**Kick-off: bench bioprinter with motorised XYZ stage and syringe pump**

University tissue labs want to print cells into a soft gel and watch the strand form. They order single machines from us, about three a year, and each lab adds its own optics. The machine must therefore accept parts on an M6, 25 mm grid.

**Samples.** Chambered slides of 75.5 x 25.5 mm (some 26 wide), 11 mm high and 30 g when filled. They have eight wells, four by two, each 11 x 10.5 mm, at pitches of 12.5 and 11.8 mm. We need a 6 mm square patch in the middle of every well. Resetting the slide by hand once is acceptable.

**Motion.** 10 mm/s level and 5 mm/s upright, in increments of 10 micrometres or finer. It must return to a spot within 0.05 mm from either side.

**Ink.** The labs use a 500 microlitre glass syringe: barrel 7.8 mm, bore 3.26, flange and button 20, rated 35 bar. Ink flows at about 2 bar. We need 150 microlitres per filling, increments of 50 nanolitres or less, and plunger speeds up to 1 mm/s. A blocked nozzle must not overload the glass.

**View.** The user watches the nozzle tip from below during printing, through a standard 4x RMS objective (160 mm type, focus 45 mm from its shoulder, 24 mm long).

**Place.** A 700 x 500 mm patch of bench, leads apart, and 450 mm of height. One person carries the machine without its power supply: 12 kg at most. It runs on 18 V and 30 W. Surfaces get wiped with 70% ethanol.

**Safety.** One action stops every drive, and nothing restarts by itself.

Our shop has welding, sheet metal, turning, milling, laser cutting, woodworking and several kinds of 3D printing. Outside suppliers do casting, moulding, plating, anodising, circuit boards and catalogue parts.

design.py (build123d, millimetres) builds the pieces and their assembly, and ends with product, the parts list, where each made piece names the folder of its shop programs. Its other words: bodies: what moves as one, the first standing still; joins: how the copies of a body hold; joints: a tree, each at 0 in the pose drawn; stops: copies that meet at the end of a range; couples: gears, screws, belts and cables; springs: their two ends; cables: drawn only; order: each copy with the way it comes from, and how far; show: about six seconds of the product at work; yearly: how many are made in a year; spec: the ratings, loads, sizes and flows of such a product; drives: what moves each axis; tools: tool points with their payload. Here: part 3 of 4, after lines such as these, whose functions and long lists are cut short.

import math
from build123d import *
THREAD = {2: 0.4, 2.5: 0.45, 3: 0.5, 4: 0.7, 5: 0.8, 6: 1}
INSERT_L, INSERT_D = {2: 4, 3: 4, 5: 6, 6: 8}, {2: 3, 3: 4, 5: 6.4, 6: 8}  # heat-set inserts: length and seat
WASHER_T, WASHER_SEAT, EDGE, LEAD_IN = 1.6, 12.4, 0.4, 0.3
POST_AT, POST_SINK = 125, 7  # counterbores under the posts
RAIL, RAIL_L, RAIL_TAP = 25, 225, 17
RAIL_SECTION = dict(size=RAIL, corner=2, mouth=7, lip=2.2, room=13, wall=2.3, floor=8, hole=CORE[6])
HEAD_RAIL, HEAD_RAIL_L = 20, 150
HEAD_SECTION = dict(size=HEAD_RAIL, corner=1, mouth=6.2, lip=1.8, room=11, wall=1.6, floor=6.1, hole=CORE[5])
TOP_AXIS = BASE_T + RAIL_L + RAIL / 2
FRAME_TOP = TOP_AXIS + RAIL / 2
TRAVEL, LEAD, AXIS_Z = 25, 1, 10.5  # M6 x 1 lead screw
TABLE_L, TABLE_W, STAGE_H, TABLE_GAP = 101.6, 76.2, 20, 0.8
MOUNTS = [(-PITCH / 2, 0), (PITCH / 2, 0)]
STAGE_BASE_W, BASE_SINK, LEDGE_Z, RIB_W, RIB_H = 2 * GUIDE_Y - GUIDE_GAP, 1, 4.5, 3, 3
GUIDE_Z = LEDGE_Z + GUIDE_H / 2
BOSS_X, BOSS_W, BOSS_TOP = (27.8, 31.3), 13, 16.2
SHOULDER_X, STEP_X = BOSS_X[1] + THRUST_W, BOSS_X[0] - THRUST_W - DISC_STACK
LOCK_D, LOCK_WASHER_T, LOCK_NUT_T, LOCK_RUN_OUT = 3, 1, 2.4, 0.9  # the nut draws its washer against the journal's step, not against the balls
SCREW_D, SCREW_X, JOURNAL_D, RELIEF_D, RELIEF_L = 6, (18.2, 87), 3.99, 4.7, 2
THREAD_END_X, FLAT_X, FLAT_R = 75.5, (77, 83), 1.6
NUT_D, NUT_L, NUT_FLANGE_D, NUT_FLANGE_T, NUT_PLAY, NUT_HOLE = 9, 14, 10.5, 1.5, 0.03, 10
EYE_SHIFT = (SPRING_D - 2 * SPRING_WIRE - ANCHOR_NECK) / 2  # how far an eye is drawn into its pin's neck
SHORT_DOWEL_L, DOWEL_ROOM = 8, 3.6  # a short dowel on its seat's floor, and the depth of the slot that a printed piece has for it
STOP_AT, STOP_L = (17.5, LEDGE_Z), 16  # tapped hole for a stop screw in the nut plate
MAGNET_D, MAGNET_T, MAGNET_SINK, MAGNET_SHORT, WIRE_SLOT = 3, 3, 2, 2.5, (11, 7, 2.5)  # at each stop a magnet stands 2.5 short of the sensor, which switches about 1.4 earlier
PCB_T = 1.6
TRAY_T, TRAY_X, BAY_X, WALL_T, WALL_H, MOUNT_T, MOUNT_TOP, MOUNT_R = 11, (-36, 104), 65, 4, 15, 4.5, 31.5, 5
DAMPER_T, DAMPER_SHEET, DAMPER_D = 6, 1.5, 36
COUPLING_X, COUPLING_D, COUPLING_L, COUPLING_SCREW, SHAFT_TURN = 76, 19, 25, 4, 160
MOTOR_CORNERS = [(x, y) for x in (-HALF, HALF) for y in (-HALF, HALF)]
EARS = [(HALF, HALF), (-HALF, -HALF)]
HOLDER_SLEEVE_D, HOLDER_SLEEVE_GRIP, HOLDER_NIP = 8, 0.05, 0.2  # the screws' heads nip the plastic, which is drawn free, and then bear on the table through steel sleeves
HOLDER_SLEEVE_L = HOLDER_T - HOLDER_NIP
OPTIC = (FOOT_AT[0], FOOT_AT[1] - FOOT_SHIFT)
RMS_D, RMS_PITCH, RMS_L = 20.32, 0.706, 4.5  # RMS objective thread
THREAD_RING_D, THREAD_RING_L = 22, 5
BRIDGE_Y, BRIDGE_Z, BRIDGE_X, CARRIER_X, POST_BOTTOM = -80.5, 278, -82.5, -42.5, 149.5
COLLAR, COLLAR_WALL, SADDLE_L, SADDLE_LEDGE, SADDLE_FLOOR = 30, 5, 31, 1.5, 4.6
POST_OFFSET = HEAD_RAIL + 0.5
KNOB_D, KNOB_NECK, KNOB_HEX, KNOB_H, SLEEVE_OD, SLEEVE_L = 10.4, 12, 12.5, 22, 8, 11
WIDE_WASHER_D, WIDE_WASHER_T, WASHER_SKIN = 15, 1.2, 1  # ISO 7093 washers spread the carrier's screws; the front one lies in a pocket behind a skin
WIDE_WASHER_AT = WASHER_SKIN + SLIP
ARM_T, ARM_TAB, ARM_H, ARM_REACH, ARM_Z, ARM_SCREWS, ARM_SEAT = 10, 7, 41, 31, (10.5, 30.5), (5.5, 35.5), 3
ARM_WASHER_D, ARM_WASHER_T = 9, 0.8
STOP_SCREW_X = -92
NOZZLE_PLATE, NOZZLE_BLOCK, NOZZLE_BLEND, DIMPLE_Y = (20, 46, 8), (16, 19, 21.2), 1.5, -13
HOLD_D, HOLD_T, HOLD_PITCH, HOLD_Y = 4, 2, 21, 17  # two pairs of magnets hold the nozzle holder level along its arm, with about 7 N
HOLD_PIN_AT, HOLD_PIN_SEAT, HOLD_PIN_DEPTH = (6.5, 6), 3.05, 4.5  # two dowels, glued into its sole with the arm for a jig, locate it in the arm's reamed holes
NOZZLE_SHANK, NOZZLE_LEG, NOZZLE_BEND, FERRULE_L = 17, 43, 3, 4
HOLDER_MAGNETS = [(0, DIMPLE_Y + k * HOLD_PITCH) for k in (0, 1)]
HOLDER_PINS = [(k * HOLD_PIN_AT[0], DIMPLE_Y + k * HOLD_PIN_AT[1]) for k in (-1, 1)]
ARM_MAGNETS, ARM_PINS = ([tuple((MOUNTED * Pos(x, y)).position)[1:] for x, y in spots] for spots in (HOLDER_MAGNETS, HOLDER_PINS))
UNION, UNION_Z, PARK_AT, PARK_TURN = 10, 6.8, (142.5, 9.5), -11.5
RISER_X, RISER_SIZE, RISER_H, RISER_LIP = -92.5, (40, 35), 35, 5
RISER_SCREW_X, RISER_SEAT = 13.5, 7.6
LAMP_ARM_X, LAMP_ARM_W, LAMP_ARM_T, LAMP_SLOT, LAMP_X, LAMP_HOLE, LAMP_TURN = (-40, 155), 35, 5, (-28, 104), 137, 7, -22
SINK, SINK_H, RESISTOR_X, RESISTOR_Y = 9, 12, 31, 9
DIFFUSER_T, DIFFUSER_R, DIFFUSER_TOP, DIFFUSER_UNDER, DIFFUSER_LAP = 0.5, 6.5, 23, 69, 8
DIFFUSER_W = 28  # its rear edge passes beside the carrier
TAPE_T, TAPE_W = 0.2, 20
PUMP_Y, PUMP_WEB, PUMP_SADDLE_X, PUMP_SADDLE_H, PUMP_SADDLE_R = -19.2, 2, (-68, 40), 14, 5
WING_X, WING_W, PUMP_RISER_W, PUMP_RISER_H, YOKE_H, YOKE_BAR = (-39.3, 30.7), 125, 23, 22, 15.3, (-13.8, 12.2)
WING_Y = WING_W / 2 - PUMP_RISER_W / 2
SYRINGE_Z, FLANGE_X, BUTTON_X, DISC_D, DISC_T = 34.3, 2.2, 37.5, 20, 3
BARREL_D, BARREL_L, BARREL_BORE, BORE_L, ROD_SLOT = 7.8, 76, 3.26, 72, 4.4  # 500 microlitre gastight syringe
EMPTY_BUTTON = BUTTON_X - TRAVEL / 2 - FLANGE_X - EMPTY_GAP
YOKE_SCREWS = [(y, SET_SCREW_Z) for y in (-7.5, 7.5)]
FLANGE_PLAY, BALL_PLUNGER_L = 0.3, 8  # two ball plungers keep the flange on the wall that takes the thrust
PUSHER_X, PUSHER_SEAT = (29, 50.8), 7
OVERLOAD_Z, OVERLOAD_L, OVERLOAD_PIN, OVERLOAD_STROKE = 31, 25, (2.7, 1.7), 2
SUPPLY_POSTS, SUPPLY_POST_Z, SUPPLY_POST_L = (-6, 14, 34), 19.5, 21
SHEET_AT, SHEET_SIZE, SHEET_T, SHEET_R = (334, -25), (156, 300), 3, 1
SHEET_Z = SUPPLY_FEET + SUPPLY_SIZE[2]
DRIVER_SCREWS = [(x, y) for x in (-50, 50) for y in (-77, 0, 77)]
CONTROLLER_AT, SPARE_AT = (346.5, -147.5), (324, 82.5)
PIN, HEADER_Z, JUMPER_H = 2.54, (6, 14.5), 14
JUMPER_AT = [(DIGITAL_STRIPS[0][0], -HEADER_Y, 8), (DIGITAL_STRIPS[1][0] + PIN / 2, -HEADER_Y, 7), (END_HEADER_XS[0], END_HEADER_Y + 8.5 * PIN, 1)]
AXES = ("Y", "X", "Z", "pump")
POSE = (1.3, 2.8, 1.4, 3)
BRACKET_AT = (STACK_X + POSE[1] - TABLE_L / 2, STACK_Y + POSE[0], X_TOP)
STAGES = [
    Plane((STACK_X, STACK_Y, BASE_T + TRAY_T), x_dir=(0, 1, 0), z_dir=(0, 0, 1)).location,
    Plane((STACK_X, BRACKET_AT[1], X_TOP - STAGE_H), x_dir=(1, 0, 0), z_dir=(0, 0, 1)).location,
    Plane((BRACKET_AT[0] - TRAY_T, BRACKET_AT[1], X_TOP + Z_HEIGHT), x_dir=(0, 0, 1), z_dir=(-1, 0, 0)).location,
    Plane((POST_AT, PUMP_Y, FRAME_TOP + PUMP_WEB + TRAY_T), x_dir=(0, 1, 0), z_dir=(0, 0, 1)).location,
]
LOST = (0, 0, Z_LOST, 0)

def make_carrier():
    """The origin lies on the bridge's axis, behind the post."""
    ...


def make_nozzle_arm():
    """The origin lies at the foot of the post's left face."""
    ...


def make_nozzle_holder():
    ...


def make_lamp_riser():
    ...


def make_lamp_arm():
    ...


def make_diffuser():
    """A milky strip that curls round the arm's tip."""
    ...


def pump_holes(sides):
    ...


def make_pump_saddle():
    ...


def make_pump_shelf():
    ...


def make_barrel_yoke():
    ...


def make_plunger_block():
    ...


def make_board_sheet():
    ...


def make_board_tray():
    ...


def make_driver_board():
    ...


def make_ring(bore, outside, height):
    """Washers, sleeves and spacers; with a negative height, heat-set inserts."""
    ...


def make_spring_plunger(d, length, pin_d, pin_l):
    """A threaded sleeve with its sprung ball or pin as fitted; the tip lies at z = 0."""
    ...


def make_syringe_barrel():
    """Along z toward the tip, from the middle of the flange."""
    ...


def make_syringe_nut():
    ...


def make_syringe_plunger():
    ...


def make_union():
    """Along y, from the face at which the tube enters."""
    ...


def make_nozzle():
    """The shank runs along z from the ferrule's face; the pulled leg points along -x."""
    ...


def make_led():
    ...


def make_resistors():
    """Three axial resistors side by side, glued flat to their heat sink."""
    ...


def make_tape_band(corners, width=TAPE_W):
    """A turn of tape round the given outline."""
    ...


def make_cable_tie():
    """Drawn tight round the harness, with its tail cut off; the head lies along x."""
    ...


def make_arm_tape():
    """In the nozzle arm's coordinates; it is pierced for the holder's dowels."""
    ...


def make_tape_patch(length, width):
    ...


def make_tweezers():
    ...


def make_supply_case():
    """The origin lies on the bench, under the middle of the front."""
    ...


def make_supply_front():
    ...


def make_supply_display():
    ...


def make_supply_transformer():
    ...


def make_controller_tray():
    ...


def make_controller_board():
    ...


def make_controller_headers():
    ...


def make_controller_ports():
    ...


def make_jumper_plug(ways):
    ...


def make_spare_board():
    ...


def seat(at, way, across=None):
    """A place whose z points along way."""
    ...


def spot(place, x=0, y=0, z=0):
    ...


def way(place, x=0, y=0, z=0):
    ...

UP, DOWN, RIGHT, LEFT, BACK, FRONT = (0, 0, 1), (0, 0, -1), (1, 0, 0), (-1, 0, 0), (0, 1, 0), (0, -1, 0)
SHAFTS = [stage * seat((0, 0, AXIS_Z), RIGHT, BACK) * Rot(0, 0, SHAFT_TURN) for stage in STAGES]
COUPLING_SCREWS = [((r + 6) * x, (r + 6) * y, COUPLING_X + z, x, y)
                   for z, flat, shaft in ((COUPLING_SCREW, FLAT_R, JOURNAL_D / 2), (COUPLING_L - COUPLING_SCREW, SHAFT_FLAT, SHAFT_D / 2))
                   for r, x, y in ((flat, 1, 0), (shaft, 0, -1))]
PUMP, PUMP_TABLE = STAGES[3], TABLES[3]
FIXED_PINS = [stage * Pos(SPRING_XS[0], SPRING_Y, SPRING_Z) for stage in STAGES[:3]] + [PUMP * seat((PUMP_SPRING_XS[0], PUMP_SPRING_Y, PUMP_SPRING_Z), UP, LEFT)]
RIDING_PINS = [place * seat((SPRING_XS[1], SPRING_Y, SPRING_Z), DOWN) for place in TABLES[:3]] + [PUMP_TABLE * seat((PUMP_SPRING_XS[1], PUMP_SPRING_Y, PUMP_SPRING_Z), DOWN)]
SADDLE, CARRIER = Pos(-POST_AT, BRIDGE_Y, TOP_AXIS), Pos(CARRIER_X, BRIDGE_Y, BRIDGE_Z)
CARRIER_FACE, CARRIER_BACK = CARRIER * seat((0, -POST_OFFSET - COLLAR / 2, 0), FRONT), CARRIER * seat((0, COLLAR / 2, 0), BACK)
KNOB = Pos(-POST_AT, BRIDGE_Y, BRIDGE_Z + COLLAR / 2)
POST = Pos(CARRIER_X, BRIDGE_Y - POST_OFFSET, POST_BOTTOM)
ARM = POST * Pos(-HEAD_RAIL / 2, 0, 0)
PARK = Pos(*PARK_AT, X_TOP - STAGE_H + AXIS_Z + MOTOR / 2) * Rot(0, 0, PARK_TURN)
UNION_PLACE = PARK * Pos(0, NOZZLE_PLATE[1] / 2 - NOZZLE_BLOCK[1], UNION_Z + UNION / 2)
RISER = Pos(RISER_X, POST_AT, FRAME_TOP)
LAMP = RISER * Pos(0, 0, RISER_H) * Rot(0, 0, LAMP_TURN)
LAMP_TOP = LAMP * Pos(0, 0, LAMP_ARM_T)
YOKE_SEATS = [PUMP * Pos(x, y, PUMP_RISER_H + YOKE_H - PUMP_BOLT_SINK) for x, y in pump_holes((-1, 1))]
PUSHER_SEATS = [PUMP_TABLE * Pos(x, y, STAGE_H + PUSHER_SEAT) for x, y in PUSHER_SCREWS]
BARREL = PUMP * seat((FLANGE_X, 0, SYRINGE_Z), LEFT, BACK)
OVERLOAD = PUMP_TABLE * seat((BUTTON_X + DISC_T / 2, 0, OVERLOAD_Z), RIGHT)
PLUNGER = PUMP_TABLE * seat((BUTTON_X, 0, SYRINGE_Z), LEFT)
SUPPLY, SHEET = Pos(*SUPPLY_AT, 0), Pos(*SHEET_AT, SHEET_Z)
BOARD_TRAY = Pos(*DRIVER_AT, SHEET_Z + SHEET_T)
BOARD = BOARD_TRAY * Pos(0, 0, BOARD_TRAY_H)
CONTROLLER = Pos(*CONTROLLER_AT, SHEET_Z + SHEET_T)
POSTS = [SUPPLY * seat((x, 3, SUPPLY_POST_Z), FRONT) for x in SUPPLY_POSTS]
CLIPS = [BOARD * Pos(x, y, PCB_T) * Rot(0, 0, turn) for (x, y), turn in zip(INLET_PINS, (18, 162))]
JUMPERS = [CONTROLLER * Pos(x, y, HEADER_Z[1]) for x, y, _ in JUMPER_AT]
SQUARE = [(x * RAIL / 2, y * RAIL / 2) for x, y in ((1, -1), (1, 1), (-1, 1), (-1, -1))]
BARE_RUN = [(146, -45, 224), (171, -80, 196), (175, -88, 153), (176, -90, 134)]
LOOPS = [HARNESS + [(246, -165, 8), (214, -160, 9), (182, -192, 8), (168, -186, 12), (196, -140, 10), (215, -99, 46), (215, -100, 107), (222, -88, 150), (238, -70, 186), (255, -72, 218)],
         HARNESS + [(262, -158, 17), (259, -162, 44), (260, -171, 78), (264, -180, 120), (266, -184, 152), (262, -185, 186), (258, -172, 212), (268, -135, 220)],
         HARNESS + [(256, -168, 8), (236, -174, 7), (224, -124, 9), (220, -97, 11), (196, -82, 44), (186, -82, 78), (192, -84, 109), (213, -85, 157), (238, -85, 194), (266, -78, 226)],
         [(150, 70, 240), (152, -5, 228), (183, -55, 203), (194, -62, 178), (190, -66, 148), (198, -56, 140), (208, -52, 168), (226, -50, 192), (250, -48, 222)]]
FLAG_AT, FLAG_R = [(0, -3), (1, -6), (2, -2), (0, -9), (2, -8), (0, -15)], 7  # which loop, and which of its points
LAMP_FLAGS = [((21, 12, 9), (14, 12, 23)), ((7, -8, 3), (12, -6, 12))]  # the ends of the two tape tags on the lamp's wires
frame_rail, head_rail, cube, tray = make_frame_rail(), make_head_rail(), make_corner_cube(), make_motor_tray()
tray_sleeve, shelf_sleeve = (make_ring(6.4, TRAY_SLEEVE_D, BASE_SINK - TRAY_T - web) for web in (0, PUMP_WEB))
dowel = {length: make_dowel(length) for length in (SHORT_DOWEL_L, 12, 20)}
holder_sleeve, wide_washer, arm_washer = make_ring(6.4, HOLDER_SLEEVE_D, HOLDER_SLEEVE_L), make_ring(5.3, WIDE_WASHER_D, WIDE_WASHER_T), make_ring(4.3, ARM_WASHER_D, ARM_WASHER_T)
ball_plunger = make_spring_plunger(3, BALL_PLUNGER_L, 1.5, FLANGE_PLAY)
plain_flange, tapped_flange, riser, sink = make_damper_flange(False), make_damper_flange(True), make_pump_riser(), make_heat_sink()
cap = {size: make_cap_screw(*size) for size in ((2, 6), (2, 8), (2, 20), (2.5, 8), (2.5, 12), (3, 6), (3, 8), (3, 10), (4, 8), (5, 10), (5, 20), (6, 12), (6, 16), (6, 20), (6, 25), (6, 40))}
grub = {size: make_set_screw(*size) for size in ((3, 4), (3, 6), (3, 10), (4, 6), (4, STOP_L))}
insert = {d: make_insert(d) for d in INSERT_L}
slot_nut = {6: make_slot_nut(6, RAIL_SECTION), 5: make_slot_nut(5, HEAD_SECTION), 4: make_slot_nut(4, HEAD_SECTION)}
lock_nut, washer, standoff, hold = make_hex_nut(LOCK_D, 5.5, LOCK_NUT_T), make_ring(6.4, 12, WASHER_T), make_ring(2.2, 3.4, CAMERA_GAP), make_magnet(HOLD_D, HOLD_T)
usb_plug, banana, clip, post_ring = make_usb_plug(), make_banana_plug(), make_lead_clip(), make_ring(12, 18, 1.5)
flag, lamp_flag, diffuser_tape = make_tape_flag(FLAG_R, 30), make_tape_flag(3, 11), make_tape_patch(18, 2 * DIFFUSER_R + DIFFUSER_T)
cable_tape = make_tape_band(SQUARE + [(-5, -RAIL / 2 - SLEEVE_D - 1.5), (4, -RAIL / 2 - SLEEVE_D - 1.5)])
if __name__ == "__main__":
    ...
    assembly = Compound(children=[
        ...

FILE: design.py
        KNOB * Pos(0, 0, -COLLAR_WALL) * slot_nut[5],  # Slot nut M5-1
        CARRIER * make_carrier(),  # Carrier-1
        CARRIER * seat((0, HEAD_RAIL / 2, 0), BACK, RIGHT) * slot_nut[5],  # Slot nut M5-2
        CARRIER_BACK * Pos(0, 0, -WIDE_WASHER_T) * wide_washer,  # Carrier washer-1
        CARRIER_BACK * cap[5, 10],  # Carrier screw-1
        CARRIER * seat((0, -POST_OFFSET - HEAD_RAIL / 2, 0), FRONT, UP) * slot_nut[5],  # Slot nut M5-3
        CARRIER_FACE * Pos(0, 0, -WIDE_WASHER_AT - WIDE_WASHER_T) * wide_washer,  # Carrier washer-2
        CARRIER_FACE * Pos(0, 0, -WIDE_WASHER_AT) * make_ring(5.3, SLEEVE_OD, SLEEVE_L),  # Screw sleeve-1
        CARRIER_FACE * Pos(0, 0, SLEEVE_L - WIDE_WASHER_AT) * cap[5, 20],  # Post clamp screw-1
        POST * head_rail,  # Head rail-2
        ARM * make_nozzle_arm(),  # Nozzle arm-1
        *[ARM * seat((0, 0, z), LEFT, UP) * slot_nut[4] for z in ARM_SCREWS],  # Slot nut M4
        *[ARM * seat((-ARM_SEAT, 0, z), LEFT) * arm_washer for z in ARM_SCREWS],  # Arm washer
        *[ARM * seat((-ARM_SEAT - ARM_WASHER_T, 0, z), LEFT) * cap[4, 8] for z in ARM_SCREWS],  # Arm screw
        *[ARM * seat((-ARM_T, y, z), RIGHT) * hold for y, z in ARM_MAGNETS],  # Mount magnet
        ARM * make_arm_tape(),  # Arm tape-1
        Pos(STOP_SCREW_X, -POST_AT, FRAME_TOP) * slot_nut[6],  # Slot nut M6-2
        Pos(STOP_SCREW_X, -POST_AT, FRAME_TOP - RAIL_SECTION["floor"] + 20) * cap[6, 20],  # Stop screw-1

        PARK * make_nozzle_holder(),  # Nozzle holder-1
        *[PARK * Pos(x, y, 0) * hold for x, y in HOLDER_MAGNETS],  # Mount magnet
        *[PARK * Pos(x, y, HOLD_PIN_DEPTH - SHORT_DOWEL_L) * dowel[SHORT_DOWEL_L] for x, y in HOLDER_PINS],  # Holder dowel
        UNION_PLACE * make_union(),  # Union-1
        UNION_PLACE * Pos(0, NOZZLE_BLOCK[1] / 2, NOZZLE_BLOCK[2] - UNION_Z - UNION / 2) * insert[3],  # Insert M3-2
        UNION_PLACE * Pos(0, NOZZLE_BLOCK[1] / 2, UNION / 2 + 4) * grub[3, 4],  # Union set screw-1
        UNION_PLACE * seat((0, NOZZLE_BLOCK[1] + FERRULE_L, 0), BACK, RIGHT) * make_nozzle(),  # Nozzle-1

        RISER * make_lamp_riser(),  # Lamp riser-1
        RISER * Pos(RISER_SCREW_X, 0, 0) * slot_nut[6],  # Slot nut M6-3
        RISER * Pos(RISER_SCREW_X, 0, RISER_SEAT) * washer,  # Riser washer-1
        RISER * Pos(RISER_SCREW_X, 0, RISER_SEAT + WASHER_T) * cap[6, 16],  # Riser screw-1
        LAMP * insert[6],  # Insert M6-1
        LAMP * make_lamp_arm(),  # Lamp arm-1
        LAMP_TOP * cap[6, 12],  # Lamp screw-1
        LAMP_TOP * Pos(LAMP_X, 0, 0) * sink,  # Heat sink-1
        LAMP_TOP * Pos(LAMP_X, 0, 0) * make_led(),  # Lamp LED-1
        LAMP_TOP * seat((RESISTOR_X + 1.8, RESISTOR_Y, SINK / 2), RIGHT, UP) * sink,  # Heat sink-2
        LAMP_TOP * Pos(RESISTOR_X, RESISTOR_Y, 0) * make_resistors(),  # Lamp resistors-1
        LAMP_TOP * Pos(LAMP_ARM_X[1] - DIFFUSER_LAP + DIFFUSER_TOP, (DIFFUSER_W - LAMP_ARM_W) / 2, 0) * make_diffuser(),  # Diffuser-1
        LAMP * seat((55, 0, 0), RIGHT, BACK) * make_tape_band([(-LAMP_ARM_W / 2, 0), (LAMP_ARM_W / 2, 0), (LAMP_ARM_W / 2, LAMP_ARM_T), (0, LAMP_ARM_T + 4), (-LAMP_ARM_W / 2, LAMP_ARM_T)]),  # Wire tape-1
        LAMP_TOP * seat((LAMP_X, -LAMP_ARM_W / 2, -DIFFUSER_R - DIFFUSER_T / 2), FRONT, RIGHT) * diffuser_tape,  # Diffuser tape-1
        LAMP_TOP * seat((LAMP_ARM_X[1] - DIFFUSER_LAP / 2, 0, DIFFUSER_T), UP, BACK) * diffuser_tape,  # Diffuser tape-2
        *[LAMP_TOP * seat((Vector(a) + Vector(b)) / 2, Vector(b) - Vector(a)) * lamp_flag for a, b in LAMP_FLAGS],  # Lamp wire tag

        PUMP * make_pump_saddle(),  # Pump saddle-1
        *[PUMP * Pos(x, y, -TRAY_T - PUMP_WEB) * slot_nut[6] for x, y in MOUNTS],  # Slot nut M6
        PUMP * make_pump_shelf(),  # Pump shelf-1
        *[PUMP * Pos(x, y, -BASE_SINK) * shelf_sleeve for x, y in MOUNTS],  # Shelf sleeve
        *[PUMP * Pos(0, side * WING_Y, 0) * riser for side in (-1, 1)],  # Pump riser
        PUMP * make_barrel_yoke(),  # Barrel yoke-1
        *[place * washer for place in YOKE_SEATS],  # Yoke washer
        *[place * Pos(0, 0, WASHER_T) * cap[6, 40] for place in YOKE_SEATS],  # Yoke bolt
        *[PUMP * seat((x, y, -TRAY_T), DOWN) * insert[6] for x, y in pump_holes((-1, 1))],  # Insert M6
        *[PUMP * seat((YOKE_BAR[1], y, z), RIGHT) * insert[3] for y, z in YOKE_SCREWS],  # Insert M3
        *[PUMP * seat((FLANGE_X + DISC_T / 2, y, z), RIGHT) * ball_plunger for y, z in YOKE_SCREWS],  # Flange ball plunger
        PUMP_TABLE * make_plunger_block(),  # Plunger block-1
        *[place * washer for place in PUSHER_SEATS],  # Block washer
        *[place * Pos(0, 0, WASHER_T) * cap[6, 16] for place in PUSHER_SEATS],  # Block screw
        PUMP_TABLE * seat((PUSHER_X[1], 0, OVERLOAD_Z), RIGHT) * insert[6],  # Insert M6-6
        OVERLOAD * make_spring_plunger(6, OVERLOAD_L, *OVERLOAD_PIN),  # Overload switch-1
        BARREL * make_syringe_barrel(),  # Syringe barrel-1
        BARREL * Pos(0, 0, -DISC_T / 2) * make_ring(BARREL_BORE, DISC_D, DISC_T),  # Syringe flange-1
        BARREL * Pos(0, 0, BARREL_L) * make_syringe_nut(),  # Syringe nut-1
        PLUNGER * make_syringe_plunger(),  # Syringe plunger-1
        PLUNGER * Pos(0, 0, -DISC_T / 2) * make_ring(3, DISC_D, DISC_T),  # Syringe button-1

        *[Pos(POST_AT, POST_AT, z) * cable_tape for z in (133, 203)],  # Cable tape
        seat((POST_AT, PUMP_Y + PUMP_SADDLE_X[0] - TAPE_W / 2 - 1, TOP_AXIS), BACK, RIGHT) * make_tape_band(SQUARE),  # Rail tape-1
        *[seat(LOOPS[n][k], Vector(LOOPS[n][k + 1]) - Vector(LOOPS[n][k - 1])) * flag for n, k in FLAG_AT],  # Lead flag
        Pos(*BARE_RUN[-2]) * Rot(0, 0, -135) * make_cable_tie(),  # Cable tie-1
        Pos(-POST_AT - RAIL / 2, POST_AT + 6, 196) * make_tweezers(),  # Tweezers-1
        Pos(-POST_AT, POST_AT, 177) * make_tape_band(SQUARE[:3] + [(-RAIL / 2 - 3, 10.5), (-RAIL / 2 - 3, 1.5), SQUARE[3]]),  # Tweezer tape-1

        SUPPLY * make_supply_case(),  # Supply case-1
        SUPPLY * make_supply_front(),  # Supply front-1
        SUPPLY * make_supply_display(),  # Supply display-1
        SUPPLY * make_supply_transformer(),  # Supply transformer-1
        POSTS[0] * post_ring,  # Supply plus post-1
        POSTS[1] * post_ring,  # Supply minus post-1
        POSTS[2] * post_ring,  # Supply earth post-1
        POSTS[0] * Pos(0, 0, SUPPLY_POST_L) * banana,  # Red lead plug-1
        POSTS[1] * Pos(0, 0, SUPPLY_POST_L) * banana,  # Black lead plug-1
        SHEET * make_board_sheet(),  # Board sheet-1
        SHEET * Pos(-70, -85, SHEET_T) * make_tape_patch(15, 45),  # Sheet tape-1
        BOARD_TRAY * make_board_tray(),  # Board tray-1
        *[BOARD * Pos(x, y, 0) * insert[3] for x, y in DRIVER_SCREWS],  # Insert M3
        BOARD * make_driver_board(),  # Driver board-1
        *[BOARD * Pos(x, y, PCB_T) * cap[3, 6] for x, y in DRIVER_SCREWS],  # Board screw
        CLIPS[0] * clip,  # Red lead clip-1
        CLIPS[1] * clip,  # Black lead clip-1
        CONTROLLER * make_controller_tray(),  # Controller tray-1
        CONTROLLER * make_controller_board(),  # Controller board-1
        CONTROLLER * make_controller_headers(),  # Controller headers-1
        CONTROLLER * make_controller_ports(),  # Controller ports-1
        CONTROLLER * Pos(52, -8, 7.6) * Rot(0, 0, 90) * usb_plug,  # Controller plug-1
        JUMPERS[0] * make_jumper_plug(JUMPER_AT[0][2]),  # Jumper plug-1
        JUMPERS[0] * Pos(0, 0, JUMPER_H / 2 + 1) * make_tape_band([(x * JUMPER_AT[0][2] * PIN / RAIL, y * PIN / RAIL) for x, y in SQUARE], JUMPER_H),  # Plug tape-1
        JUMPERS[1] * make_jumper_plug(JUMPER_AT[1][2]),  # Signal plug-1
        JUMPERS[2] * make_jumper_plug(JUMPER_AT[2][2]),  # Ground plug-1
        Pos(*SPARE_AT, SHEET_Z + SHEET_T) * make_spare_board(),  # Solderless board-1
    ])


# ---- The product
def copies(name, first, count=1):
    return [f"{name}-{first + k}" for k in range(count)]


def of(stage, *names):
    """The copies of these pieces that belong to one stage."""
    each = {"Stage screw": 2, "Base rail": 2, "Table rail": 2, "Roller cage": 2, "Base rail screw": 8, "Table rail screw": 8, "Preload screw": 5,
            "Plate screw": 8, "Clamp fixing screw": 2, "Bearing fixed race": 2, "Bearing turning race": 2, "Coupling set screw": 4,
            "Home board screw": 2, "Motor bearing": 2, "Motor tie screw": 4, "Motor screw": 2, "Damper screw": 2}
    return [copy for name in names for copy in copies(name, stage * each.get(name, 1) + 1, each.get(name, 1))]


def thread(d, start, end, male=False, pitch=None):
    return {"male": male, "d": d, "pitch": pitch or THREAD[d], "from": list(start), "to": list(end)}


def made(name, material, finish, **more):
    return {name: {"folder": name.lower().replace(" ", "_"), "material": material, "finish": finish, **more}}


def bought(what, finish=None, grams=None, material=None, **more):
    return {key: value for key, value in {"bought": what, "finish": finish, "grams": grams, "material": material, **more}.items() if value is not None}


def put(names, direction, travel, **more):
    return {"put": [names] if isinstance(names, str) else list(names), "from": list(direction), "travel": travel, **more}


ANODISED, BLACK, WHITE, STAINLESS = "#232325 anodised", "#262626 plastic", "#f2f0e6 plastic", "stainless steel"
BLUE_TAPE = dict(finish="#8cc4f0 plastic", grams=0.3, material="paper", flexible=True)
STEPPER = "NEMA 17 stepper motor 42 x 48, 1.8 deg, 1.7 A, 0.4 N m"
GUIDE, BEARING, DAMPER = "crossed roller guide VR2-60 with anti-creep rack", "thrust ball bearing F4-9M 4 x 9 x 4", "NEMA 17 vibration damper"
SPRINGS = [f"{axis.capitalize()} return spring" for axis in AXES]
CAMERA_UNIT, SYRINGE = "USB camera module 24 x 24, 5 V 1 W", f"gastight glass syringe 500 microlitres, button {EMPTY_BUTTON:g} behind the flange when empty"
BENCH_SUPPLY, GIGA = "bench power supply 30 V 5 A 150 W with power switch and fuse, set to 18 V", "Arduino Giga R1 controller on its tray, USB 5 V"

pieces = {
    **made("Breadboard", "aluminium 6061-T6", ANODISED),
    **made("Frame rail", "aluminium 6063-T6", ANODISED),
    **made("Head rail", "aluminium 6063-T6", ANODISED),
    **made("Corner cube", "aluminium 6061-T6", ANODISED),
    **made("Stage base", "aluminium 6061-T6", ANODISED),
    **made("Stage table", "aluminium 6061-T6", ANODISED),
    **made("End plate", "aluminium 6061-T6", ANODISED),
    **made("Nut plate", "aluminium 6061-T6", ANODISED),
    **made("Nut clamp", "aluminium 6061-T6", ANODISED),
    **made("Angle bracket", "aluminium 6061-T6", ANODISED),
    **made("Lead screw", "stainless steel 303", STAINLESS, threads=[thread(6, (0, 0, SHOULDER_X + RELIEF_L), (0, 0, THREAD_END_X), True),
                                                                   thread(LOCK_D, (0, 0, SCREW_X[0]), (0, 0, STEP_X - LOCK_RUN_OUT), True)]),
    **made("Lead nut", "phosphor bronze", "nickel", threads=[thread(6, (0, 0, 0), (0, 0, NUT_L))]),
    **made("Thread ring", "brass C360", "brass", threads=[thread(RMS_D, (0, 0, 0), (0, 0, THREAD_RING_L), pitch=RMS_PITCH)]),
    **{key: value for name in ("Motor tray", "Slide holder", "Camera foot", "Optical tube", "Saddle", "Knob", "Carrier", "Nozzle arm", "Lamp riser", "Lamp arm",
                               "Pump saddle", "Pump shelf") for key, value in made(name, "PETG", BLACK).items()},
    **{key: value for name in ("Nozzle holder", "Pump riser", "Barrel yoke", "Plunger block", "Board tray") for key, value in made(name, "PETG", WHITE).items()},
    **made("Diffuser", "PET", "#e8e8e4 plastic", flexible=True),
    **made("Board sheet", "FR4", "#c8c48a plastic"),
    **made("Driver board", "FR4", WHITE),
    **made("Home switch board", "FR4", "#1c7a45 plastic"),

    "Cube screw": bought("ISO7380 M6x16", "blackened steel"),
    "Post screw": bought("ISO4762 M6x20", STAINLESS),
    "Stage screw": bought("ISO4762 M6x25", STAINLESS),
    "Base rail screw": bought("ISO4762 M2x8"),
    "Table rail screw": bought("ISO4762 M2x8"),
    "Preload screw": bought("ISO4026 M3x6", STAINLESS),  # set, then held by thread lock
    "Plate screw": bought("ISO4762 M2.5x8", "blackened steel"),
    "Clamp fixing screw": bought("ISO4762 M2.5x12", "blackened steel"),  # tightened last, with the table at home
    "Clamp screw": bought("ISO4762 M3x10", "blackened steel"),
    "Bearing nut with thread lock": bought("ISO4032 M3"),
    "Bearing washer": bought("thick washer DIN 7349 3.2 x 9 x 1", STAINLESS, 0.4, "stainless steel 304"),
    "Z stop screw": bought(f"ISO4026 M4x{STOP_L}", STAINLESS),  # set with a feeler gauge between holder and objective
    "Z stop nut": bought("ISO4032 M4"),
    "Stage dowel": bought("ISO2338 3x20"),
    "Bracket dowel": bought("ISO2338 3x12"),
    **{name: bought(f"ISO2338 3x{SHORT_DOWEL_L}") for name in ("Holder dowel", "Table dowel", "Foot stop pin")},
    **{f"{place} spring pin": bought("grooved pin with neck DIN 1469 3 x 10", "steel", 0.5, "free-cutting steel 11SMnPb30") for place in ("Base", "Table")},
    "Tray sleeve": bought("spacer sleeve 6.4 x 10 x 10", STAINLESS, 3.7, "stainless steel 304"),
    "Shelf sleeve": bought("spacer sleeve 6.4 x 10 x 12", STAINLESS, 4.4, "stainless steel 304"),
    "Coupling set screw": bought("ISO4026 M4x6", "blackened steel"),  # with thread lock
    "Home board screw": bought("ISO4762 M2x6"),
    "Motor screw": bought("ISO7380 M3x5", STAINLESS),  # with thread lock
    "Damper screw": bought("ISO4762 M3x8", STAINLESS),  # with a nylon patch, as liquid thread lock crazes PETG
    "Bracket screw": bought("ISO4762 M6x16", STAINLESS),
    "Holder screw": bought("ISO4762 M6x12", STAINLESS),  # 3 N m, on its sleeve
    "Holder sleeve": bought(f"spacer sleeve 6.4 x {HOLDER_SLEEVE_D} x {HOLDER_SLEEVE_L}", STAINLESS, 0.7, "stainless steel 304"),
    "Slide set screw": bought("ISO4026 M3x10", "blackened steel"),
    "Foot screw": bought("ISO4762 M6x16", STAINLESS),
    **{f"{place} washer": bought("ISO7089 M6", STAINLESS) for place in ("Foot", "Saddle", "Riser", "Yoke", "Block")},
    "Camera screw": bought("ISO4762 M2x20"),
    "Saddle screw": bought("ISO4762 M6x12", STAINLESS),
    "Knob stud with nylon patch": bought("ROD M5x16"),
    "Carrier screw": bought("ISO4762 M5x10", STAINLESS),  # 1 N m: 7 MPa under its washer
    "Post clamp screw": bought("ISO4762 M5x20", STAINLESS),  # 1 N m: 7 MPa under its washer
    "Carrier washer": bought(f"wide washer ISO 7093 5.3 x {WIDE_WASHER_D} x {WIDE_WASHER_T}", STAINLESS, 1.5, "stainless steel 304"),
    "Screw sleeve": bought(f"spacer sleeve 5.3 x {SLEEVE_OD} x {SLEEVE_L}", STAINLESS, 2.4, "stainless steel 304"),
    "Arm screw": bought("ISO4762 M4x8", STAINLESS),  # 0.4 N m: 11 MPa under its washer
    "Arm washer": bought("ISO7089 M4", STAINLESS),
    "Stop screw": bought("ISO4762 M6x20", STAINLESS),  # finger-tight against the slot's floor
    "Union set screw": bought("ISO4026 M3x4", STAINLESS),
    "Riser screw": bought("ISO4762 M6x16", STAINLESS),
    "Lamp screw": bought("ISO4762 M6x12", STAINLESS),  # finger-tight, as its head bears on PETG
    "Yoke bolt": bought("ISO4762 M6x40", STAINLESS),
    "Block screw": bought("ISO4762 M6x16", STAINLESS),
    "Flange ball plunger": bought("ball plunger M3 x 8 with nylon patch, 3 to 4.5 N over 0.5", STAINLESS, 0.3, "stainless steel 303",
                                  threads=[thread(3, (0, 0, FLANGE_PLAY), (0, 0, FLANGE_PLAY + BALL_PLUNGER_L), True)]),
    "Overload switch": bought("spring plunger M6 x 25 with nylon patch and break contact 30 V 0.1 A, 7 to 20 N over 2, opens at 1.2", STAINLESS, 5, "stainless steel 303",
                              threads=[thread(6, (0, 0, OVERLOAD_PIN[1]), (0, 0, OVERLOAD_PIN[1] + OVERLOAD_L), True)]),
    "Board screw": bought("ISO4762 M3x6", STAINLESS),

    **{f"Insert M{d}": bought(f"INSERT M{d}x{INSERT_L[d]}") for d in (2, 3)},
    **{f"Insert M{d}": bought(f"heat-set insert M{d} x {INSERT_L[d]} for a hole of {INSERT_D[d]}", "brass", grams, "brass C360",
                              threads=[thread(d, (0, 0, 0), (0, 0, -INSERT_L[d]))]) for d, grams in ((5, 0.7), (6, 1.6))},
    **{f"Slot nut M{d}": bought(f"sliding T-slot nut M{d} for {section['size']} mm rail", "zinc steel", d - 2, "mild steel S235",
                                threads=[thread(d, (0, 0, -0.4), (0, 0, 1 - section["floor"]))]) for d, section in ((6, RAIL_SECTION), (5, HEAD_SECTION), (4, HEAD_SECTION))},

    "Base rail": bought(GUIDE, "steel", 13, "bearing steel 100Cr6"),
    "Table rail": bought(GUIDE, "steel", 13, "bearing steel 100Cr6"),
    "Roller cage": bought(GUIDE, "steel", 1.2, "bearing steel 100Cr6"),
    "Bearing fixed race": bought(BEARING, "steel", 0.45, "bearing steel 100Cr6"),
    "Bearing turning race": bought(BEARING, "steel", 0.75, "bearing steel 100Cr6"),
    "Bearing disc springs": bought("four disc springs DIN 2093 B8 in series, 2.2 free", "blackened steel", 0.35, "spring steel"),
    "Screw bush": bought("oil-filled bush 4 x 6 x 3", "bronze", 0.3, "sintered bronze"),
    **{name: bought("extension spring, wire 0.6, outside 4.5, free length 42, 0.38 N/mm from 3 N", "steel", 1.5, "spring steel") for name in SPRINGS},
    "Home magnet": bought(f"MAGNET {MAGNET_D}x{MAGNET_T}"),
    "Limit magnet": bought(f"MAGNET {MAGNET_D}x{MAGNET_T}"),
    "Mount magnet": bought(f"MAGNET {HOLD_D}x{HOLD_T}"),
    "Coupling": bought("helical beam coupling 19 x 25, bores 4 and 5", "aluminium", 15, "aluminium 6061-T6",
                       threads=[thread(4, (COUPLING_D / 2 * x, COUPLING_D / 2 * y, z - COUPLING_X), (2 * x, 2 * y, z - COUPLING_X)) for _, _, z, x, y in COUPLING_SCREWS]),
    "Motor stator": bought(STEPPER, "#2a2a2a paint", 200, "electrical steel M400-50A", threads=[thread(3, (x, y, 0), (x, y, -5)) for x, y in MOTOR_CORNERS]),
    "Motor winding": bought(STEPPER, "copper", 45, "copper"),
    "Motor socket": bought(STEPPER, "white plastic", 1, "PA6"),
    "Motor bearing": bought(STEPPER, "steel", 5, "bearing steel 100Cr6"),
    "Motor tie screw": bought(STEPPER, "zinc steel", 2.5, "mild steel S235"),
    "Motor rotor": bought(STEPPER, "steel", 110, "steel C45"),
    "Damper motor flange": bought(DAMPER, "zinc steel", 9, "steel DC01"),
    "Damper rubber": bought(DAMPER, "black rubber", 2, "rubber NBR"),
    "Damper tray flange": bought(DAMPER, "zinc steel", 9, "steel DC01", threads=[thread(3, (x, y, DAMPER_SHEET), (x, y, -2)) for x, y in EARS]),

    "Chambered slide": bought("8-well chambered coverslip 75.5 x 25.5", "clear", 6, "PS"),
    "Support bath": bought("microgel support bath, 0.5 ml", "#e056b4 plastic", 0.5, "gel", prop=True),
    "Camera USB board": bought(CAMERA_UNIT, "#1c7a45 paint", 4, "FR4"),
    "Camera sensor board": bought(CAMERA_UNIT, "#1c7a45 paint", 3, "FR4"),
    "Camera standoff": bought(CAMERA_UNIT, "brass", 0.4, "brass C360"),
    "Camera plug": bought("USB-C plug of the camera's cable", "white plastic", 4, "PVC"),
    "Objective": bought("plan objective 4x 0.10, 160 mm, RMS", "aluminium", 48, "brass C360", threads=[thread(RMS_D, (0, 0, 0), (0, 0, -RMS_L), True, RMS_PITCH)]),
    "Tube lens": bought("achromatic lens 12.7, focal length 50", "clear", 1.8, "glass"),
    "Union": bought("PEEK capillary union with ferrule nuts, 1.6 to 1.0", "#cdbb94 plastic", 3, "PEEK"),
    "Nozzle": bought("pulled glass nozzle 1.0, bent 90 deg, tip bore 0.14", "clear", 0.03, "glass"),
    "Syringe barrel": bought(SYRINGE, "clear", 7, "glass"),
    "Syringe flange": bought(SYRINGE, "white plastic", 2, "acetal (POM)"),
    "Syringe nut": bought(SYRINGE, STAINLESS, 4, "stainless steel 316"),
    "Syringe plunger": bought(SYRINGE, STAINLESS, 5, "stainless steel 316"),
    "Syringe button": bought(SYRINGE, "white plastic", 2, "acetal (POM)"),
    "Heat sink": bought("heat sink 9 x 9 x 12", "#2746b4 paint", 1.6, "aluminium 6063-T6"),
    "Lamp LED": bought("white LED 3 V 0.14 W", "clear", 0.3, "PC"),
    "Lamp resistors": bought("three resistors 1 kilohm 0.5 W in parallel", "#d9b98a paint", 1, "ceramic"),
    "Arm tape": bought("masking tape 20, on the nozzle arm", **BLUE_TAPE),
    "Wire tape": bought("masking tape 20, round the lamp arm", **BLUE_TAPE),
    "Rail tape": bought("masking tape 20, round the top rail", **BLUE_TAPE),
    "Lead flag": bought("masking tape tag, round a motor's leads", **BLUE_TAPE),
    "Cable tie": bought("cable tie 2.5, round the harness", "white plastic", 0.2, "PA6", flexible=True),
    "Lamp wire tag": bought("masking tape tag, round the lamp's wires", **BLUE_TAPE),
    "Plug tape": bought("amber tape 14, round the jumper plug", "#f0a010 plastic", 0.1, "PET", flexible=True),
    "Sheet tape": bought("amber tape 15", "#f0a010 plastic", 0.1, "PET", flexible=True),
    "Cable tape": bought("masking tape 20, round post and harness", **BLUE_TAPE),
    "Tweezer tape": bought("masking tape 20, round post and tweezers", **BLUE_TAPE),
    "Diffuser tape": bought("amber tape 18", "#f0a010 plastic", 0.1, "PET", flexible=True),
    "Tweezers": bought("tweezers 62 long", STAINLESS, 6, "stainless steel 304", prop=True),

    "Supply case": bought(BENCH_SUPPLY, "#b9b6a6 paint", 1100, "steel DC01"),
    "Supply front": bought(BENCH_SUPPLY, "#c9c5b2 plastic", 250, "ABS"),
    "Supply display": bought(BENCH_SUPPLY, "#221e20 plastic", 20, "acrylic"),
    "Supply transformer": bought(BENCH_SUPPLY, "#181818 paint", 2930, "electrical steel M400-50A"),
    "Supply plus post": bought(BENCH_SUPPLY, "#c0281e plastic", 1, "ABS"),
    "Supply minus post": bought(BENCH_SUPPLY, "black plastic", 1, "ABS"),
    "Supply earth post": bought(BENCH_SUPPLY, "#2e9a50 plastic", 1, "ABS"),
    "Red lead plug": bought("banana plug 4 mm, red, 10 A", "#c0281e plastic", 6, "PVC"),
    "Black lead plug": bought("banana plug 4 mm, black, 10 A", "black plastic", 6, "PVC"),
    "Red lead clip": bought("crocodile clip in a boot, red, 5 A", "#c0281e plastic", 5, "PVC"),
    "Black lead clip": bought("crocodile clip in a boot, black, 5 A", "black plastic", 5, "PVC"),
    "Controller tray": bought(GIGA, "clear", 22, "PC"),
    "Controller board": bought(GIGA, "#17558c paint", 28, "FR4"),
    "Controller headers": bought(GIGA, "#a7a08c plastic", 9, "PA6"),
    "Controller ports": bought(GIGA, "nickel", 4, "steel DC01"),
    "Controller plug": bought("USB-C plug of the controller's cable", "white plastic", 4, "PVC"),
    "Jumper plug": bought("jumper housing, 8 ways at 2.54", "black plastic", 1.5, "PA6"),
    "Signal plug": bought("jumper housing, 7 ways at 2.54", "black plastic", 1.3, "PA6"),
    "Ground plug": bought("jumper housing, 1 way", "black plastic", 0.2, "PA6"),
    "Solderless board": bought("solderless breadboard, 400 points", WHITE, 35, "ABS"),
}

# What stands still in each stage, what rides with its table, and what turns with its screw
MOTOR_PARTS = ("Motor stator", "Motor winding", "Motor socket", "Motor bearing", "Motor tie screw")
DAMPER_PARTS = ("Damper motor flange", "Damper rubber", "Damper tray flange")
FIXED = ("Stage base", "Stage screw", "Base rail", "Base rail screw", "Base spring pin", "Screw bush", "Bearing fixed race", "Home switch board", "Home board screw",
         "Motor screw", "Damper screw", *MOTOR_PARTS, *DAMPER_PARTS)
RIDING = ("Stage table", "Table rail", "Table rail screw", "Preload screw", "Home magnet", "Limit magnet", "Table spring pin", "Nut plate", "End plate", "Plate screw",
          "Nut clamp", "Clamp fixing screw", "Clamp screw", "Lead nut")
TURNING = ("Lead screw", "Bearing turning race", "Bearing disc springs", "Bearing washer", "Bearing nut with thread lock", "Coupling", "Coupling set screw", "Motor rotor")
STANDS_ON = ("frame", "Y table", "X table", "frame")
TRAYS = ("Motor tray-1", "Motor tray-2", "Motor tray-3", "Pump shelf-1")
SLEEVES = [copies("Tray sleeve", 2 * i + 1, 2) for i in range(3)] + [copies("Shelf sleeve", 1, 2)]
STAGE_DOWELS = [copies("Stage dowel", 2 * i + 1, 2) for i in range(3)] + [[]]
PIN_HOSTS = [of(i, "Stage base", "Stage table") for i in range(3)] + [["Pump shelf-1", "Plunger block-1"]]
PLUGS = ["Jumper plug-1", "Signal plug-1", "Ground plug-1"]
SPEEDS = (10, 10, 5, 1)

bodies = {
    "frame": ["Breadboard-1"],
    "Y table": of(0, *RIDING) + of(1, *FIXED) + [TRAYS[1], *SLEEVES[1], *STAGE_DOWELS[1], f"{SPRINGS[1]}-1", "Nozzle holder-1", *copies("Mount magnet", 3, 2),
                                                 *copies("Holder dowel", 1, 2), "Union-1", "Insert M3-2", "Union set screw-1", "Nozzle-1"],
    "X table": of(1, *RIDING) + of(2, *FIXED) + [TRAYS[2], *SLEEVES[2], *STAGE_DOWELS[2], f"{SPRINGS[2]}-1", "Angle bracket-1", *copies("Bracket screw", 1, 2),
                                                 *copies("Bracket dowel", 1, 2)],
    "Z table": of(2, *RIDING) + ["Z stop screw-1", "Z stop nut-1", "Slide holder-1", "Table dowel-1", *copies("Holder sleeve", 1, 2), *copies("Holder screw", 1, 2),
                                 "Insert M3-1", "Slide set screw-1", "Chambered slide-1", "Support bath-1"],
    "pump table": of(3, *RIDING) + ["Plunger block-1", *copies("Block washer", 1, 2), *copies("Block screw", 1, 2), "Insert M6-6", "Overload switch-1",
                                    "Syringe plunger-1", "Syringe button-1"],
    **{f"{axis} screw": of(i, *TURNING) for i, axis in enumerate(AXES)},
    **{f"{axis} cages": of(i, "Roller cage") for i, axis in enumerate(AXES)},
    "saddle": ["Saddle-1", "Slot nut M6-1", "Saddle washer-1", "Saddle screw-1", "Knob-1", "Insert M5-1", "Knob stud with nylon patch-1", "Slot nut M5-1"],
    "bridge": ["Head rail-1"],
    "carrier": ["Carrier-1", "Slot nut M5-2", "Carrier screw-1", "Slot nut M5-3", *copies("Carrier washer", 1, 2), "Screw sleeve-1", "Post clamp screw-1"],
    "post": ["Head rail-2", "Nozzle arm-1", *copies("Slot nut M4", 1, 2), *copies("Arm washer", 1, 2), *copies("Arm screw", 1, 2), *copies("Mount magnet", 1, 2), "Arm tape-1"],
    "lamp": ["Lamp arm-1", *copies("Heat sink", 1, 2), "Lamp LED-1", "Lamp resistors-1", "Diffuser-1", *copies("Diffuser tape", 1, 2), "Wire tape-1", *copies("Lamp wire tag", 1, 2)],
}

joints, stops, couples, drives, joins, springs = [], [], [], [], [], []
for i, (axis, stage, pose) in enumerate(zip(AXES, STAGES, POSE)):
    # Each table runs from stop to stop
    line = {"on": STANDS_ON[i], "axis": way(stage, x=1)}
    ends = [round(LOST[i] - TRAVEL / 2 - pose, 2), round(TRAVEL / 2 - pose, 2)]
    joints += [{"name": axis, "type": "slide", "moves": f"{axis} table", "at": spot(stage, z=GUIDE_Z), "range": ends, **line},
               {"name": f"{axis} screw", "type": "hinge", "moves": f"{axis} screw", "at": spot(stage, sum(BOSS_X) / 2, 0, AXIS_Z), **line},
               {"name": f"{axis} cages", "type": "slide", "moves": f"{axis} cages", "at": spot(stage, z=GUIDE_Z), "range": [end / 2 for end in ends], **line}]
    buffers = ["Z stop screw-1" if LOST[i] else of(i, "Nut plate")[0], *of(i, "End plate")]
    stops += [{"joint": axis, "at": end, "between": [buffer, *of(i, "Stage base")]} for end, buffer in zip(ends, buffers)]
    springs += [{"copy": f"{SPRINGS[i]}-1", "from": [STANDS_ON[i], spot(FIXED_PINS[i])], "to": [f"{axis} table", spot(RIDING_PINS[i])]}]
    couples += [{"follows": f"{axis} screw", "drive": axis, "ratio": -360 / LEAD, "between": of(i, "Lead screw", "Lead nut")},
                {"follows": f"{axis} cages", "drive": axis, "ratio": 0.5, "between": [of(i, "Roller cage")[0], of(i, "Table rail")[0]], "unit": True}]
    drives += [{"joint": axis, "by": of(i, "Motor stator", "Motor rotor"), "rated": 40, "peak": 100, "speed": SPEEDS[i], "brake": False}]
    joins += [[*of(i, "Lead nut", "Nut clamp"), "clamp"], *[[*of(i, magnet, "Stage table"), "glue"] for magnet in ("Home magnet", "Limit magnet")],
              *[[pin, host, "glue" if AXES[i] == "pump" else "press"] for pin, host in zip(of(i, "Base spring pin", "Table spring pin"), PIN_HOSTS[i])], *[[sleeve, TRAYS[i], "press"] for sleeve in SLEEVES[i]],
              *[[copy, *of(i, "Stage base"), "press"] for copy in of(i, "Screw bush") + STAGE_DOWELS[i]]]

# The head is set by hand. The saddle runs forward until the post meets the front rail, back until the nozzle arm meets the Z table;
# the post pulls out downward, bridge and carrier to the right. The upright screw in the front rail is taken as their stop to the left
SADDLE_RANGE = [round(RAIL / 2 - POST_AT - BRIDGE_Y + POST_OFFSET + HEAD_RAIL / 2, 2), round(BRACKET_AT[1] - TABLE_W / 2 - BRIDGE_Y + POST_OFFSET - ARM_REACH, 2)]
CARRIER_RANGE = [round(STOP_SCREW_X + (10 + SLEEVE_OD) / 2 - CARRIER_X, 2), BRIDGE_X + HEAD_RAIL_L / 2 + COLLAR / 2 - CARRIER_X]
BRIDGE_RANGE = [CARRIER_RANGE[0], COLLAR / 2 - POST_AT - BRIDGE_X + HEAD_RAIL_L / 2]
# To light the objective the lamp is swung toward it, then drawn out to its slot's end; pushed back, it ends where the wires are taped across the slot
LAMP_SWING = round(math.degrees(math.atan2(OPTIC[1] - POST_AT, OPTIC[0] - RISER_X)) - LAMP_TURN, 1)
LAMP_RANGE = [-25.5, -LAMP_SLOT[0]]
POST_RANGE = [round(BRIDGE_Z - COLLAR / 2 - POST_BOTTOM - top, 2) for top in (HEAD_RAIL_L, ARM_H)]
joints += [
    {"name": "saddle", "type": "slide", "on": "frame", "moves": "saddle", "at": spot(SADDLE), "axis": BACK, "range": SADDLE_RANGE, "holds_by": ["Slot nut M6-1", "Frame rail-6"]},
    {"name": "bridge", "type": "slide", "on": "saddle", "moves": "bridge", "at": spot(KNOB, z=-COLLAR / 2), "axis": RIGHT, "range": BRIDGE_RANGE, "comes_out": True,
     "holds_by": ["Slot nut M5-1", "Head rail-1"]},
    {"name": "carrier", "type": "slide", "on": "bridge", "moves": "carrier", "at": spot(CARRIER), "axis": RIGHT, "range": CARRIER_RANGE, "comes_out": True,
     "holds_by": ["Slot nut M5-2", "Head rail-1"]},
    {"name": "post", "type": "slide", "on": "carrier", "moves": "post", "at": spot(CARRIER, y=-POST_OFFSET), "axis": UP, "range": POST_RANGE, "comes_out": True,
     "holds_by": ["Slot nut M5-3", "Head rail-2"]},
    {"name": "lamp", "type": "turn-slide", "on": "frame", "moves": "lamp", "at": spot(LAMP), "axis": way(LAMP * Rot(0, 0, LAMP_SWING), x=1), "about": UP,
     "range": {"slide": LAMP_RANGE}, "after": {"lamp.turn": LAMP_SWING}, "holds_by": ["Lamp screw-1", "Lamp arm-1"]},
]
stops += [
    {"joint": "saddle", "at": SADDLE_RANGE[0], "between": ["Head rail-2", "Frame rail-7"]},
    {"joint": "saddle", "at": SADDLE_RANGE[1], "between": ["Nozzle arm-1", "Stage table-3"]},
    {"joint": "bridge", "at": BRIDGE_RANGE[0], "between": ["Screw sleeve-1", "Stop screw-1"]},
    {"joint": "carrier", "at": CARRIER_RANGE[0], "between": ["Screw sleeve-1", "Stop screw-1"]},
    {"joint": "lamp.slide", "at": LAMP_RANGE[0], "between": ["Wire tape-1", "Lamp riser-1"]},
    {"joint": "lamp.slide", "at": LAMP_RANGE[1], "between": ["Lamp arm-1", "Lamp screw-1"]},
    {"joint": "post", "at": POST_RANGE[1], "between": ["Nozzle arm-1", "Carrier-1"]},
]

joins += [
    *[[insert, host, "press"] for insert, host in (("Insert M3-1", "Slide holder-1"), ("Insert M3-2", "Nozzle holder-1"), ("Insert M3-3", "Barrel yoke-1"),
                                                  ("Insert M3-4", "Barrel yoke-1"), ("Insert M6-6", "Plunger block-1"), ("Insert M5-1", "Knob-1"), ("Insert M6-1", "Lamp riser-1"))],
    *[[insert, "Optical tube-1", "press"] for insert in copies("Insert M2", 1, 4)],
    *[[insert, "Pump shelf-1", "press"] for insert in copies("Insert M6", 2, 4)],
    *[[insert, "Board tray-1", "press"] for insert in copies("Insert M3", 5, 6)],
    ["Nozzle-1", "Union-1", "press"], ["Thread ring-1", "Optical tube-1", "glue"], ["Tube lens-1", "Optical tube-1", "glue"],
    *[[magnet, host, "glue"] for first, host in ((1, "Nozzle arm-1"), (3, "Nozzle holder-1")) for magnet in copies("Mount magnet", first, 2)],
    *[[pin, "Angle bracket-1", "press"] for pin in copies("Bracket dowel", 1, 2)], *[[pin, "Nozzle holder-1", "glue"] for pin in copies("Holder dowel", 1, 2)],
    *[[sleeve, "Slide holder-1", "press"] for sleeve in copies("Holder sleeve", 1, 2)],
    ["Table dowel-1", "Stage table-3", "glue"], ["Foot stop pin-1", "Breadboard-1", "glue"],  # retaining compound
    ["Nozzle holder-1", "Motor stator-2", "rests"],  # parked; in use its dowels and magnets hold it on the arm with the nozzle's leg down
    ["Support bath-1", "Chambered slide-1", "rests"],
    ["Camera plug-1", "Camera USB board-1", "press"],
    ["Heat sink-1", "Lamp arm-1", "glue"], ["Lamp LED-1", "Heat sink-1", "glue"],
    ["Heat sink-2", "Lamp arm-1", "glue"], ["Lamp resistors-1", "Heat sink-2", "glue"],
    ["Diffuser-1", "Lamp arm-1", "glue"], ["Diffuser tape-1", "Lamp arm-1", "glue"], ["Diffuser tape-2", "Diffuser-1", "glue"], ["Wire tape-1", "Lamp arm-1", "glue"],
    ["Arm tape-1", "Nozzle arm-1", "glue"], ["Rail tape-1", "Frame rail-8", "glue"], ["Sheet tape-1", "Board sheet-1", "glue"],
    ["Cable tape-1", "Frame rail-1", "glue"], ["Cable tape-2", "Frame rail-1", "glue"],
    ["Tweezer tape-1", "Frame rail-2", "glue"], ["Tweezer tape-1", "Tweezers-1", "glue"],
    ["Red lead plug-1", "Supply front-1", "press"], ["Black lead plug-1", "Supply front-1", "press"],
    ["Board sheet-1", "Supply case-1", "rests"], ["Board tray-1", "Board sheet-1", "glue"], ["Solderless board-1", "Board sheet-1", "glue"],
    ["Controller tray-1", "Board sheet-1", "rests"], ["Controller plug-1", "Controller ports-1", "press"],
    *[[plug, "Controller headers-1", "press"] for plug in PLUGS], ["Plug tape-1", "Jumper plug-1", "glue"],
    ["Red lead clip-1", "Driver board-1", "rests"], ["Black lead clip-1", "Driver board-1", "rests"],  # their sprung jaws bite the inlet pins
]


def hooked(name, place, slack, travel):
    """A step in which a spring's eye and a pin meet: down over the pin's head, then along the place's x into its neck."""
    return {"put": [name], "path": [way(place, x=slack * EYE_SHIFT), way(place, z=travel)]}


def stage_steps(i, *tray_steps):
    """One stage, built on the bench. Its spring is hooked on the base's pin while that lies open; a hook draws the other eye out past the base's end, where the table's pin takes it.
    Nut and clamp are run on together and screwed to the plate last, from outside and with the table at home, so that the lead screw centres them.
    The home lead is plugged in from below and laid round the pegs as the slide comes down on its tray; the motor follows."""
    axis, stage, shaft = AXES[i], STAGES[i], SHAFTS[i]
    ahead, behind, above, below, side = way(stage, x=1), way(stage, x=-1), way(stage, z=1), way(stage, z=-1), way(stage, y=-1)
    fixed, turning, grubs, plate_screws = (of(i, name) for name in ("Bearing fixed race", "Bearing turning race", "Coupling set screw", "Plate screw"))
    guides = list(zip(of(i, "Base rail"), of(i, "Roller cage"), of(i, "Table rail")))
    stop = [put("Z stop screw-1", ahead, 16), put("Z stop nut-1", ahead, 8)] if LOST[i] else []
    dowels = [put(STAGE_DOWELS[i], below, 10)] if STAGE_DOWELS[i] else []
    if axis == "pump":  # its spring goes on with the plunger block
        table_parts, spring, table_on = of(i, "Home magnet", "Limit magnet"), [], put(f"@{axis} table top", above, 25)
    else:
        table_parts, table_on = of(i, "Home magnet", "Limit magnet", "Table spring pin"), hooked(f"@{axis} table top", stage, -1, 25)
        spring = [put(of(i, "Base spring pin"), above, 10), hooked(f"{SPRINGS[i]}-1", stage, -1, 15)]
    return [
        {"group": f"{axis} slide", "steps": [
            {"put": of(i, "Stage base")}, *dowels, put(of(i, "Screw bush"), ahead, 8),
            {"group": f"{axis} spindle", "steps": [{"put": of(i, "Lead screw")}, put([fixed[1], turning[1]], behind, 20)]}, put(f"@{axis} spindle", ahead, 20),
            put([fixed[0], turning[0]], behind, 12), put(of(i, "Bearing disc springs"), behind, 8), put(of(i, "Bearing washer"), behind, 6),
            put(of(i, "Bearing nut with thread lock"), behind, 6),
            put(of(i, "Home switch board"), above, 15), put(of(i, "Home board screw"), above, 15),
            put(guides[0], above, 15), put(guides[1], above, 15), put(of(i, "Base rail screw"), above, 15), *spring,
            {"group": f"{axis} table top", "steps": [{"put": of(i, "Stage table")}, put(table_parts, below, 15)]},
            table_on, put(of(i, "Table rail screw"), below, 15), put(of(i, "Preload screw"), side, 12),
            put(of(i, "End plate"), behind, 10), put(plate_screws[4:], behind, 12),
            put(of(i, "Nut plate"), ahead, 50), put(plate_screws[:4], ahead, 12), *stop,
            {"group": f"{axis} nut", "steps": [{"put": of(i, "Nut clamp")}, put(of(i, "Lead nut"), ahead, 16), put(of(i, "Clamp screw"), above, 15)]},
            put(f"@{axis} nut", ahead, 45), put(of(i, "Clamp fixing screw"), ahead, 15)]},
        {"group": f"{axis} motor", "steps": [
            {"put": of(i, *MOTOR_PARTS, "Motor rotor")}, put(of(i, *DAMPER_PARTS), behind, 25), put(of(i, "Motor screw"), behind, 10)]},
        {"group": f"{axis} stage", "steps": [
            {"put": [TRAYS[i]]}, *tray_steps, put(SLEEVES[i], below, 14), put(f"@{axis} slide", above, 35),
            put(of(i, "Coupling"), ahead, 30), put(grubs[0], way(shaft, x=1), 12), put(grubs[1], way(shaft, y=-1), 12),
            put(f"@{axis} motor", ahead, 25), put(of(i, "Damper screw"), behind, 16), put(grubs[2], way(shaft, x=1), 12), put(grubs[3], way(shaft, y=-1), 12)]},
        put(f"@{axis} stage", above, 40), put(of(i, "Stage screw"), above, 45),
    ]


# Top rails 5 to 8 lie at the back, left, front and right; cube k has its screws 3k - 2 (x), 3k - 1 (y) and 3k (down), turned with it
top_frame = [{"put": ["Frame rail-5"]}, put("Slot nut M6-3", LEFT, 45),
             put("Corner cube-1", RIGHT, 20), put("Cube screw-1", RIGHT, 40), put("Corner cube-2", LEFT, 20), put("Cube screw-5", LEFT, 40),
             put("Frame rail-6", FRONT, 20), put("Cube screw-4", BACK, 40), put("Frame rail-8", FRONT, 20), put("Cube screw-2", BACK, 40),
             {"group": "saddle", "steps": [{"put": ["Saddle-1"]}, {"put": ["Slot nut M6-1"], "path": [[0, 0, 4], [0, -30, 0]]},
                                           put("Saddle washer-1", DOWN, 5), put("Saddle screw-1", DOWN, 15)]},
             put("@saddle", FRONT, 55),
             put("Slot nut M6-5", FRONT, 120), put("Slot nut M6-4", FRONT, 95),
             {"group": "front rail", "steps": [{"put": ["Frame rail-7"]}, put("Slot nut M6-2", LEFT, 30),
                                               put("Corner cube-3", LEFT, 20), put("Cube screw-7", LEFT, 40), put("Corner cube-4", RIGHT, 20), put("Cube screw-11", RIGHT, 40)]},
             put("@front rail", FRONT, 20), put(["Cube screw-8", "Cube screw-10"], FRONT, 40)]

order = [
    {"put": ["Breadboard-1"]}, put(copies("Frame rail", 1, 4), UP, 20), put(copies("Post screw", 1, 4), DOWN, 30),
    *stage_steps(0), *stage_steps(1),
    {"group": "bracket", "steps": [{"put": ["Angle bracket-1"]}, put(copies("Bracket dowel", 1, 2), DOWN, 10)]}, put("@bracket", UP, 30), put(copies("Bracket screw", 1, 2), UP, 25),
    *stage_steps(2),
    {"group": "tube", "steps": [{"put": ["Optical tube-1"]}, put(copies("Insert M2", 1, 4), DOWN, 8), put("Tube lens-1", UP, 15), put("Thread ring-1", UP, 8)]},
    {"group": "microscope", "steps": [
        {"put": ["Camera foot-1"]}, put(["Camera USB board-1", "Camera sensor board-1", *copies("Camera standoff", 1, 4)], UP, 15),
        put("@tube", UP, 10), put(copies("Camera screw", 1, 4), DOWN, 30), put("Objective-1", UP, 10)]},
    put("Foot stop pin-1", UP, 10), put("@microscope", UP, 15), put(copies("Foot washer", 1, 2), UP, 10), put(copies("Foot screw", 1, 2), UP, 25), put("Camera plug-1", FRONT, 15),
    {"group": "holder", "steps": [{"put": ["Slide holder-1"]}, put("Insert M3-1", FRONT, 8), put(copies("Holder sleeve", 1, 2), LEFT, 8)]},
    put("Table dowel-1", LEFT, 10), put("@holder", LEFT, 20), put(copies("Holder screw", 1, 2), LEFT, 18),
    {"group": "top frame", "steps": top_frame}, put("@top frame", UP, 30), put([f"Cube screw-{3 * k}" for k in (1, 2, 3, 4)], UP, 40),
    {"put": ["Slot nut M5-1"], "path": [[0, 0, -4], [30, 0, 0]]},
    {"group": "knob", "steps": [{"put": ["Knob-1"]}, put("Insert M5-1", DOWN, 10), put("Knob stud with nylon patch-1", DOWN, 12)]}, put("@knob", UP, 15),
    put("Head rail-1", RIGHT, 55),
    {"group": "carrier", "steps": [
        {"put": ["Carrier-1"]}, {"put": ["Slot nut M5-2"], "path": [[0, -4, 0], [30, 0, 0]]}, put("Carrier washer-1", BACK, 5), put("Carrier screw-1", BACK, 14),
        {"put": ["Slot nut M5-3"], "path": [[0, 4, 0], [0, 0, 30]]}, put("Carrier washer-2", DOWN, 25), put("Screw sleeve-1", FRONT, 10), put("Post clamp screw-1", FRONT, 25)]},
    put("@carrier", RIGHT, 55), put("Head rail-2", UP, 150),
    put("Slot nut M4-2", DOWN, 45), put("Slot nut M4-1", DOWN, 15),
    {"group": "nozzle arm", "steps": [{"put": ["Nozzle arm-1"]}, put(copies("Mount magnet", 1, 2), LEFT, 6)]}, put("@nozzle arm", LEFT, 15),
    put(copies("Arm washer", 1, 2), LEFT, 10), put(copies("Arm screw", 1, 2), LEFT, 18), put("Arm tape-1", LEFT, 5), put("Stop screw-1", UP, 15),
    {"group": "lamp", "steps": [
        {"put": ["Lamp arm-1"]}, {"group": "emitter", "steps": [{"put": ["Heat sink-1"]}, put("Lamp LED-1", DOWN, 8)]}, put("@emitter", UP, 12),
        put("Heat sink-2", UP, 10), put("Lamp resistors-1", UP, 12), put("Diffuser-1", UP, 5), put("Diffuser tape-1", way(LAMP, y=-1), 5),
        put("Diffuser tape-2", UP, 5), {"put": ["Wire tape-1"], "in_place": "wound"}]},
    {"group": "riser", "steps": [{"put": ["Lamp riser-1"]}, put("Insert M6-1", UP, 10)]}, put("@riser", UP, 15),
    put("Riser washer-1", UP, 30), put("Riser screw-1", UP, 45), put("@lamp", UP, 15), put("Lamp screw-1", UP, 15),
    put("Pump saddle-1", UP, 20), *stage_steps(3, put(copies("Insert M6", 2, 4), DOWN, 12)),
    # The pump's spring is hooked into the plunger block from below; its other eye is drawn over the pin on the motor's mount, which stands in the open
    {"group": "pusher", "steps": [{"put": ["Plunger block-1"]}, put("Insert M6-6", BACK, 10), put("Overload switch-1", BACK, 15),
                                  put("Table spring pin-4", DOWN, 15), hooked(f"{SPRINGS[3]}-1", PUMP, -1, -10)]},
    put("Base spring pin-4", UP, 12), hooked("@pusher", PUMP, 1, 20),
    put(copies("Block washer", 1, 2), UP, 15), put(copies("Block screw", 1, 2), UP, 30),
    put(copies("Pump riser", 1, 2), UP, 30),
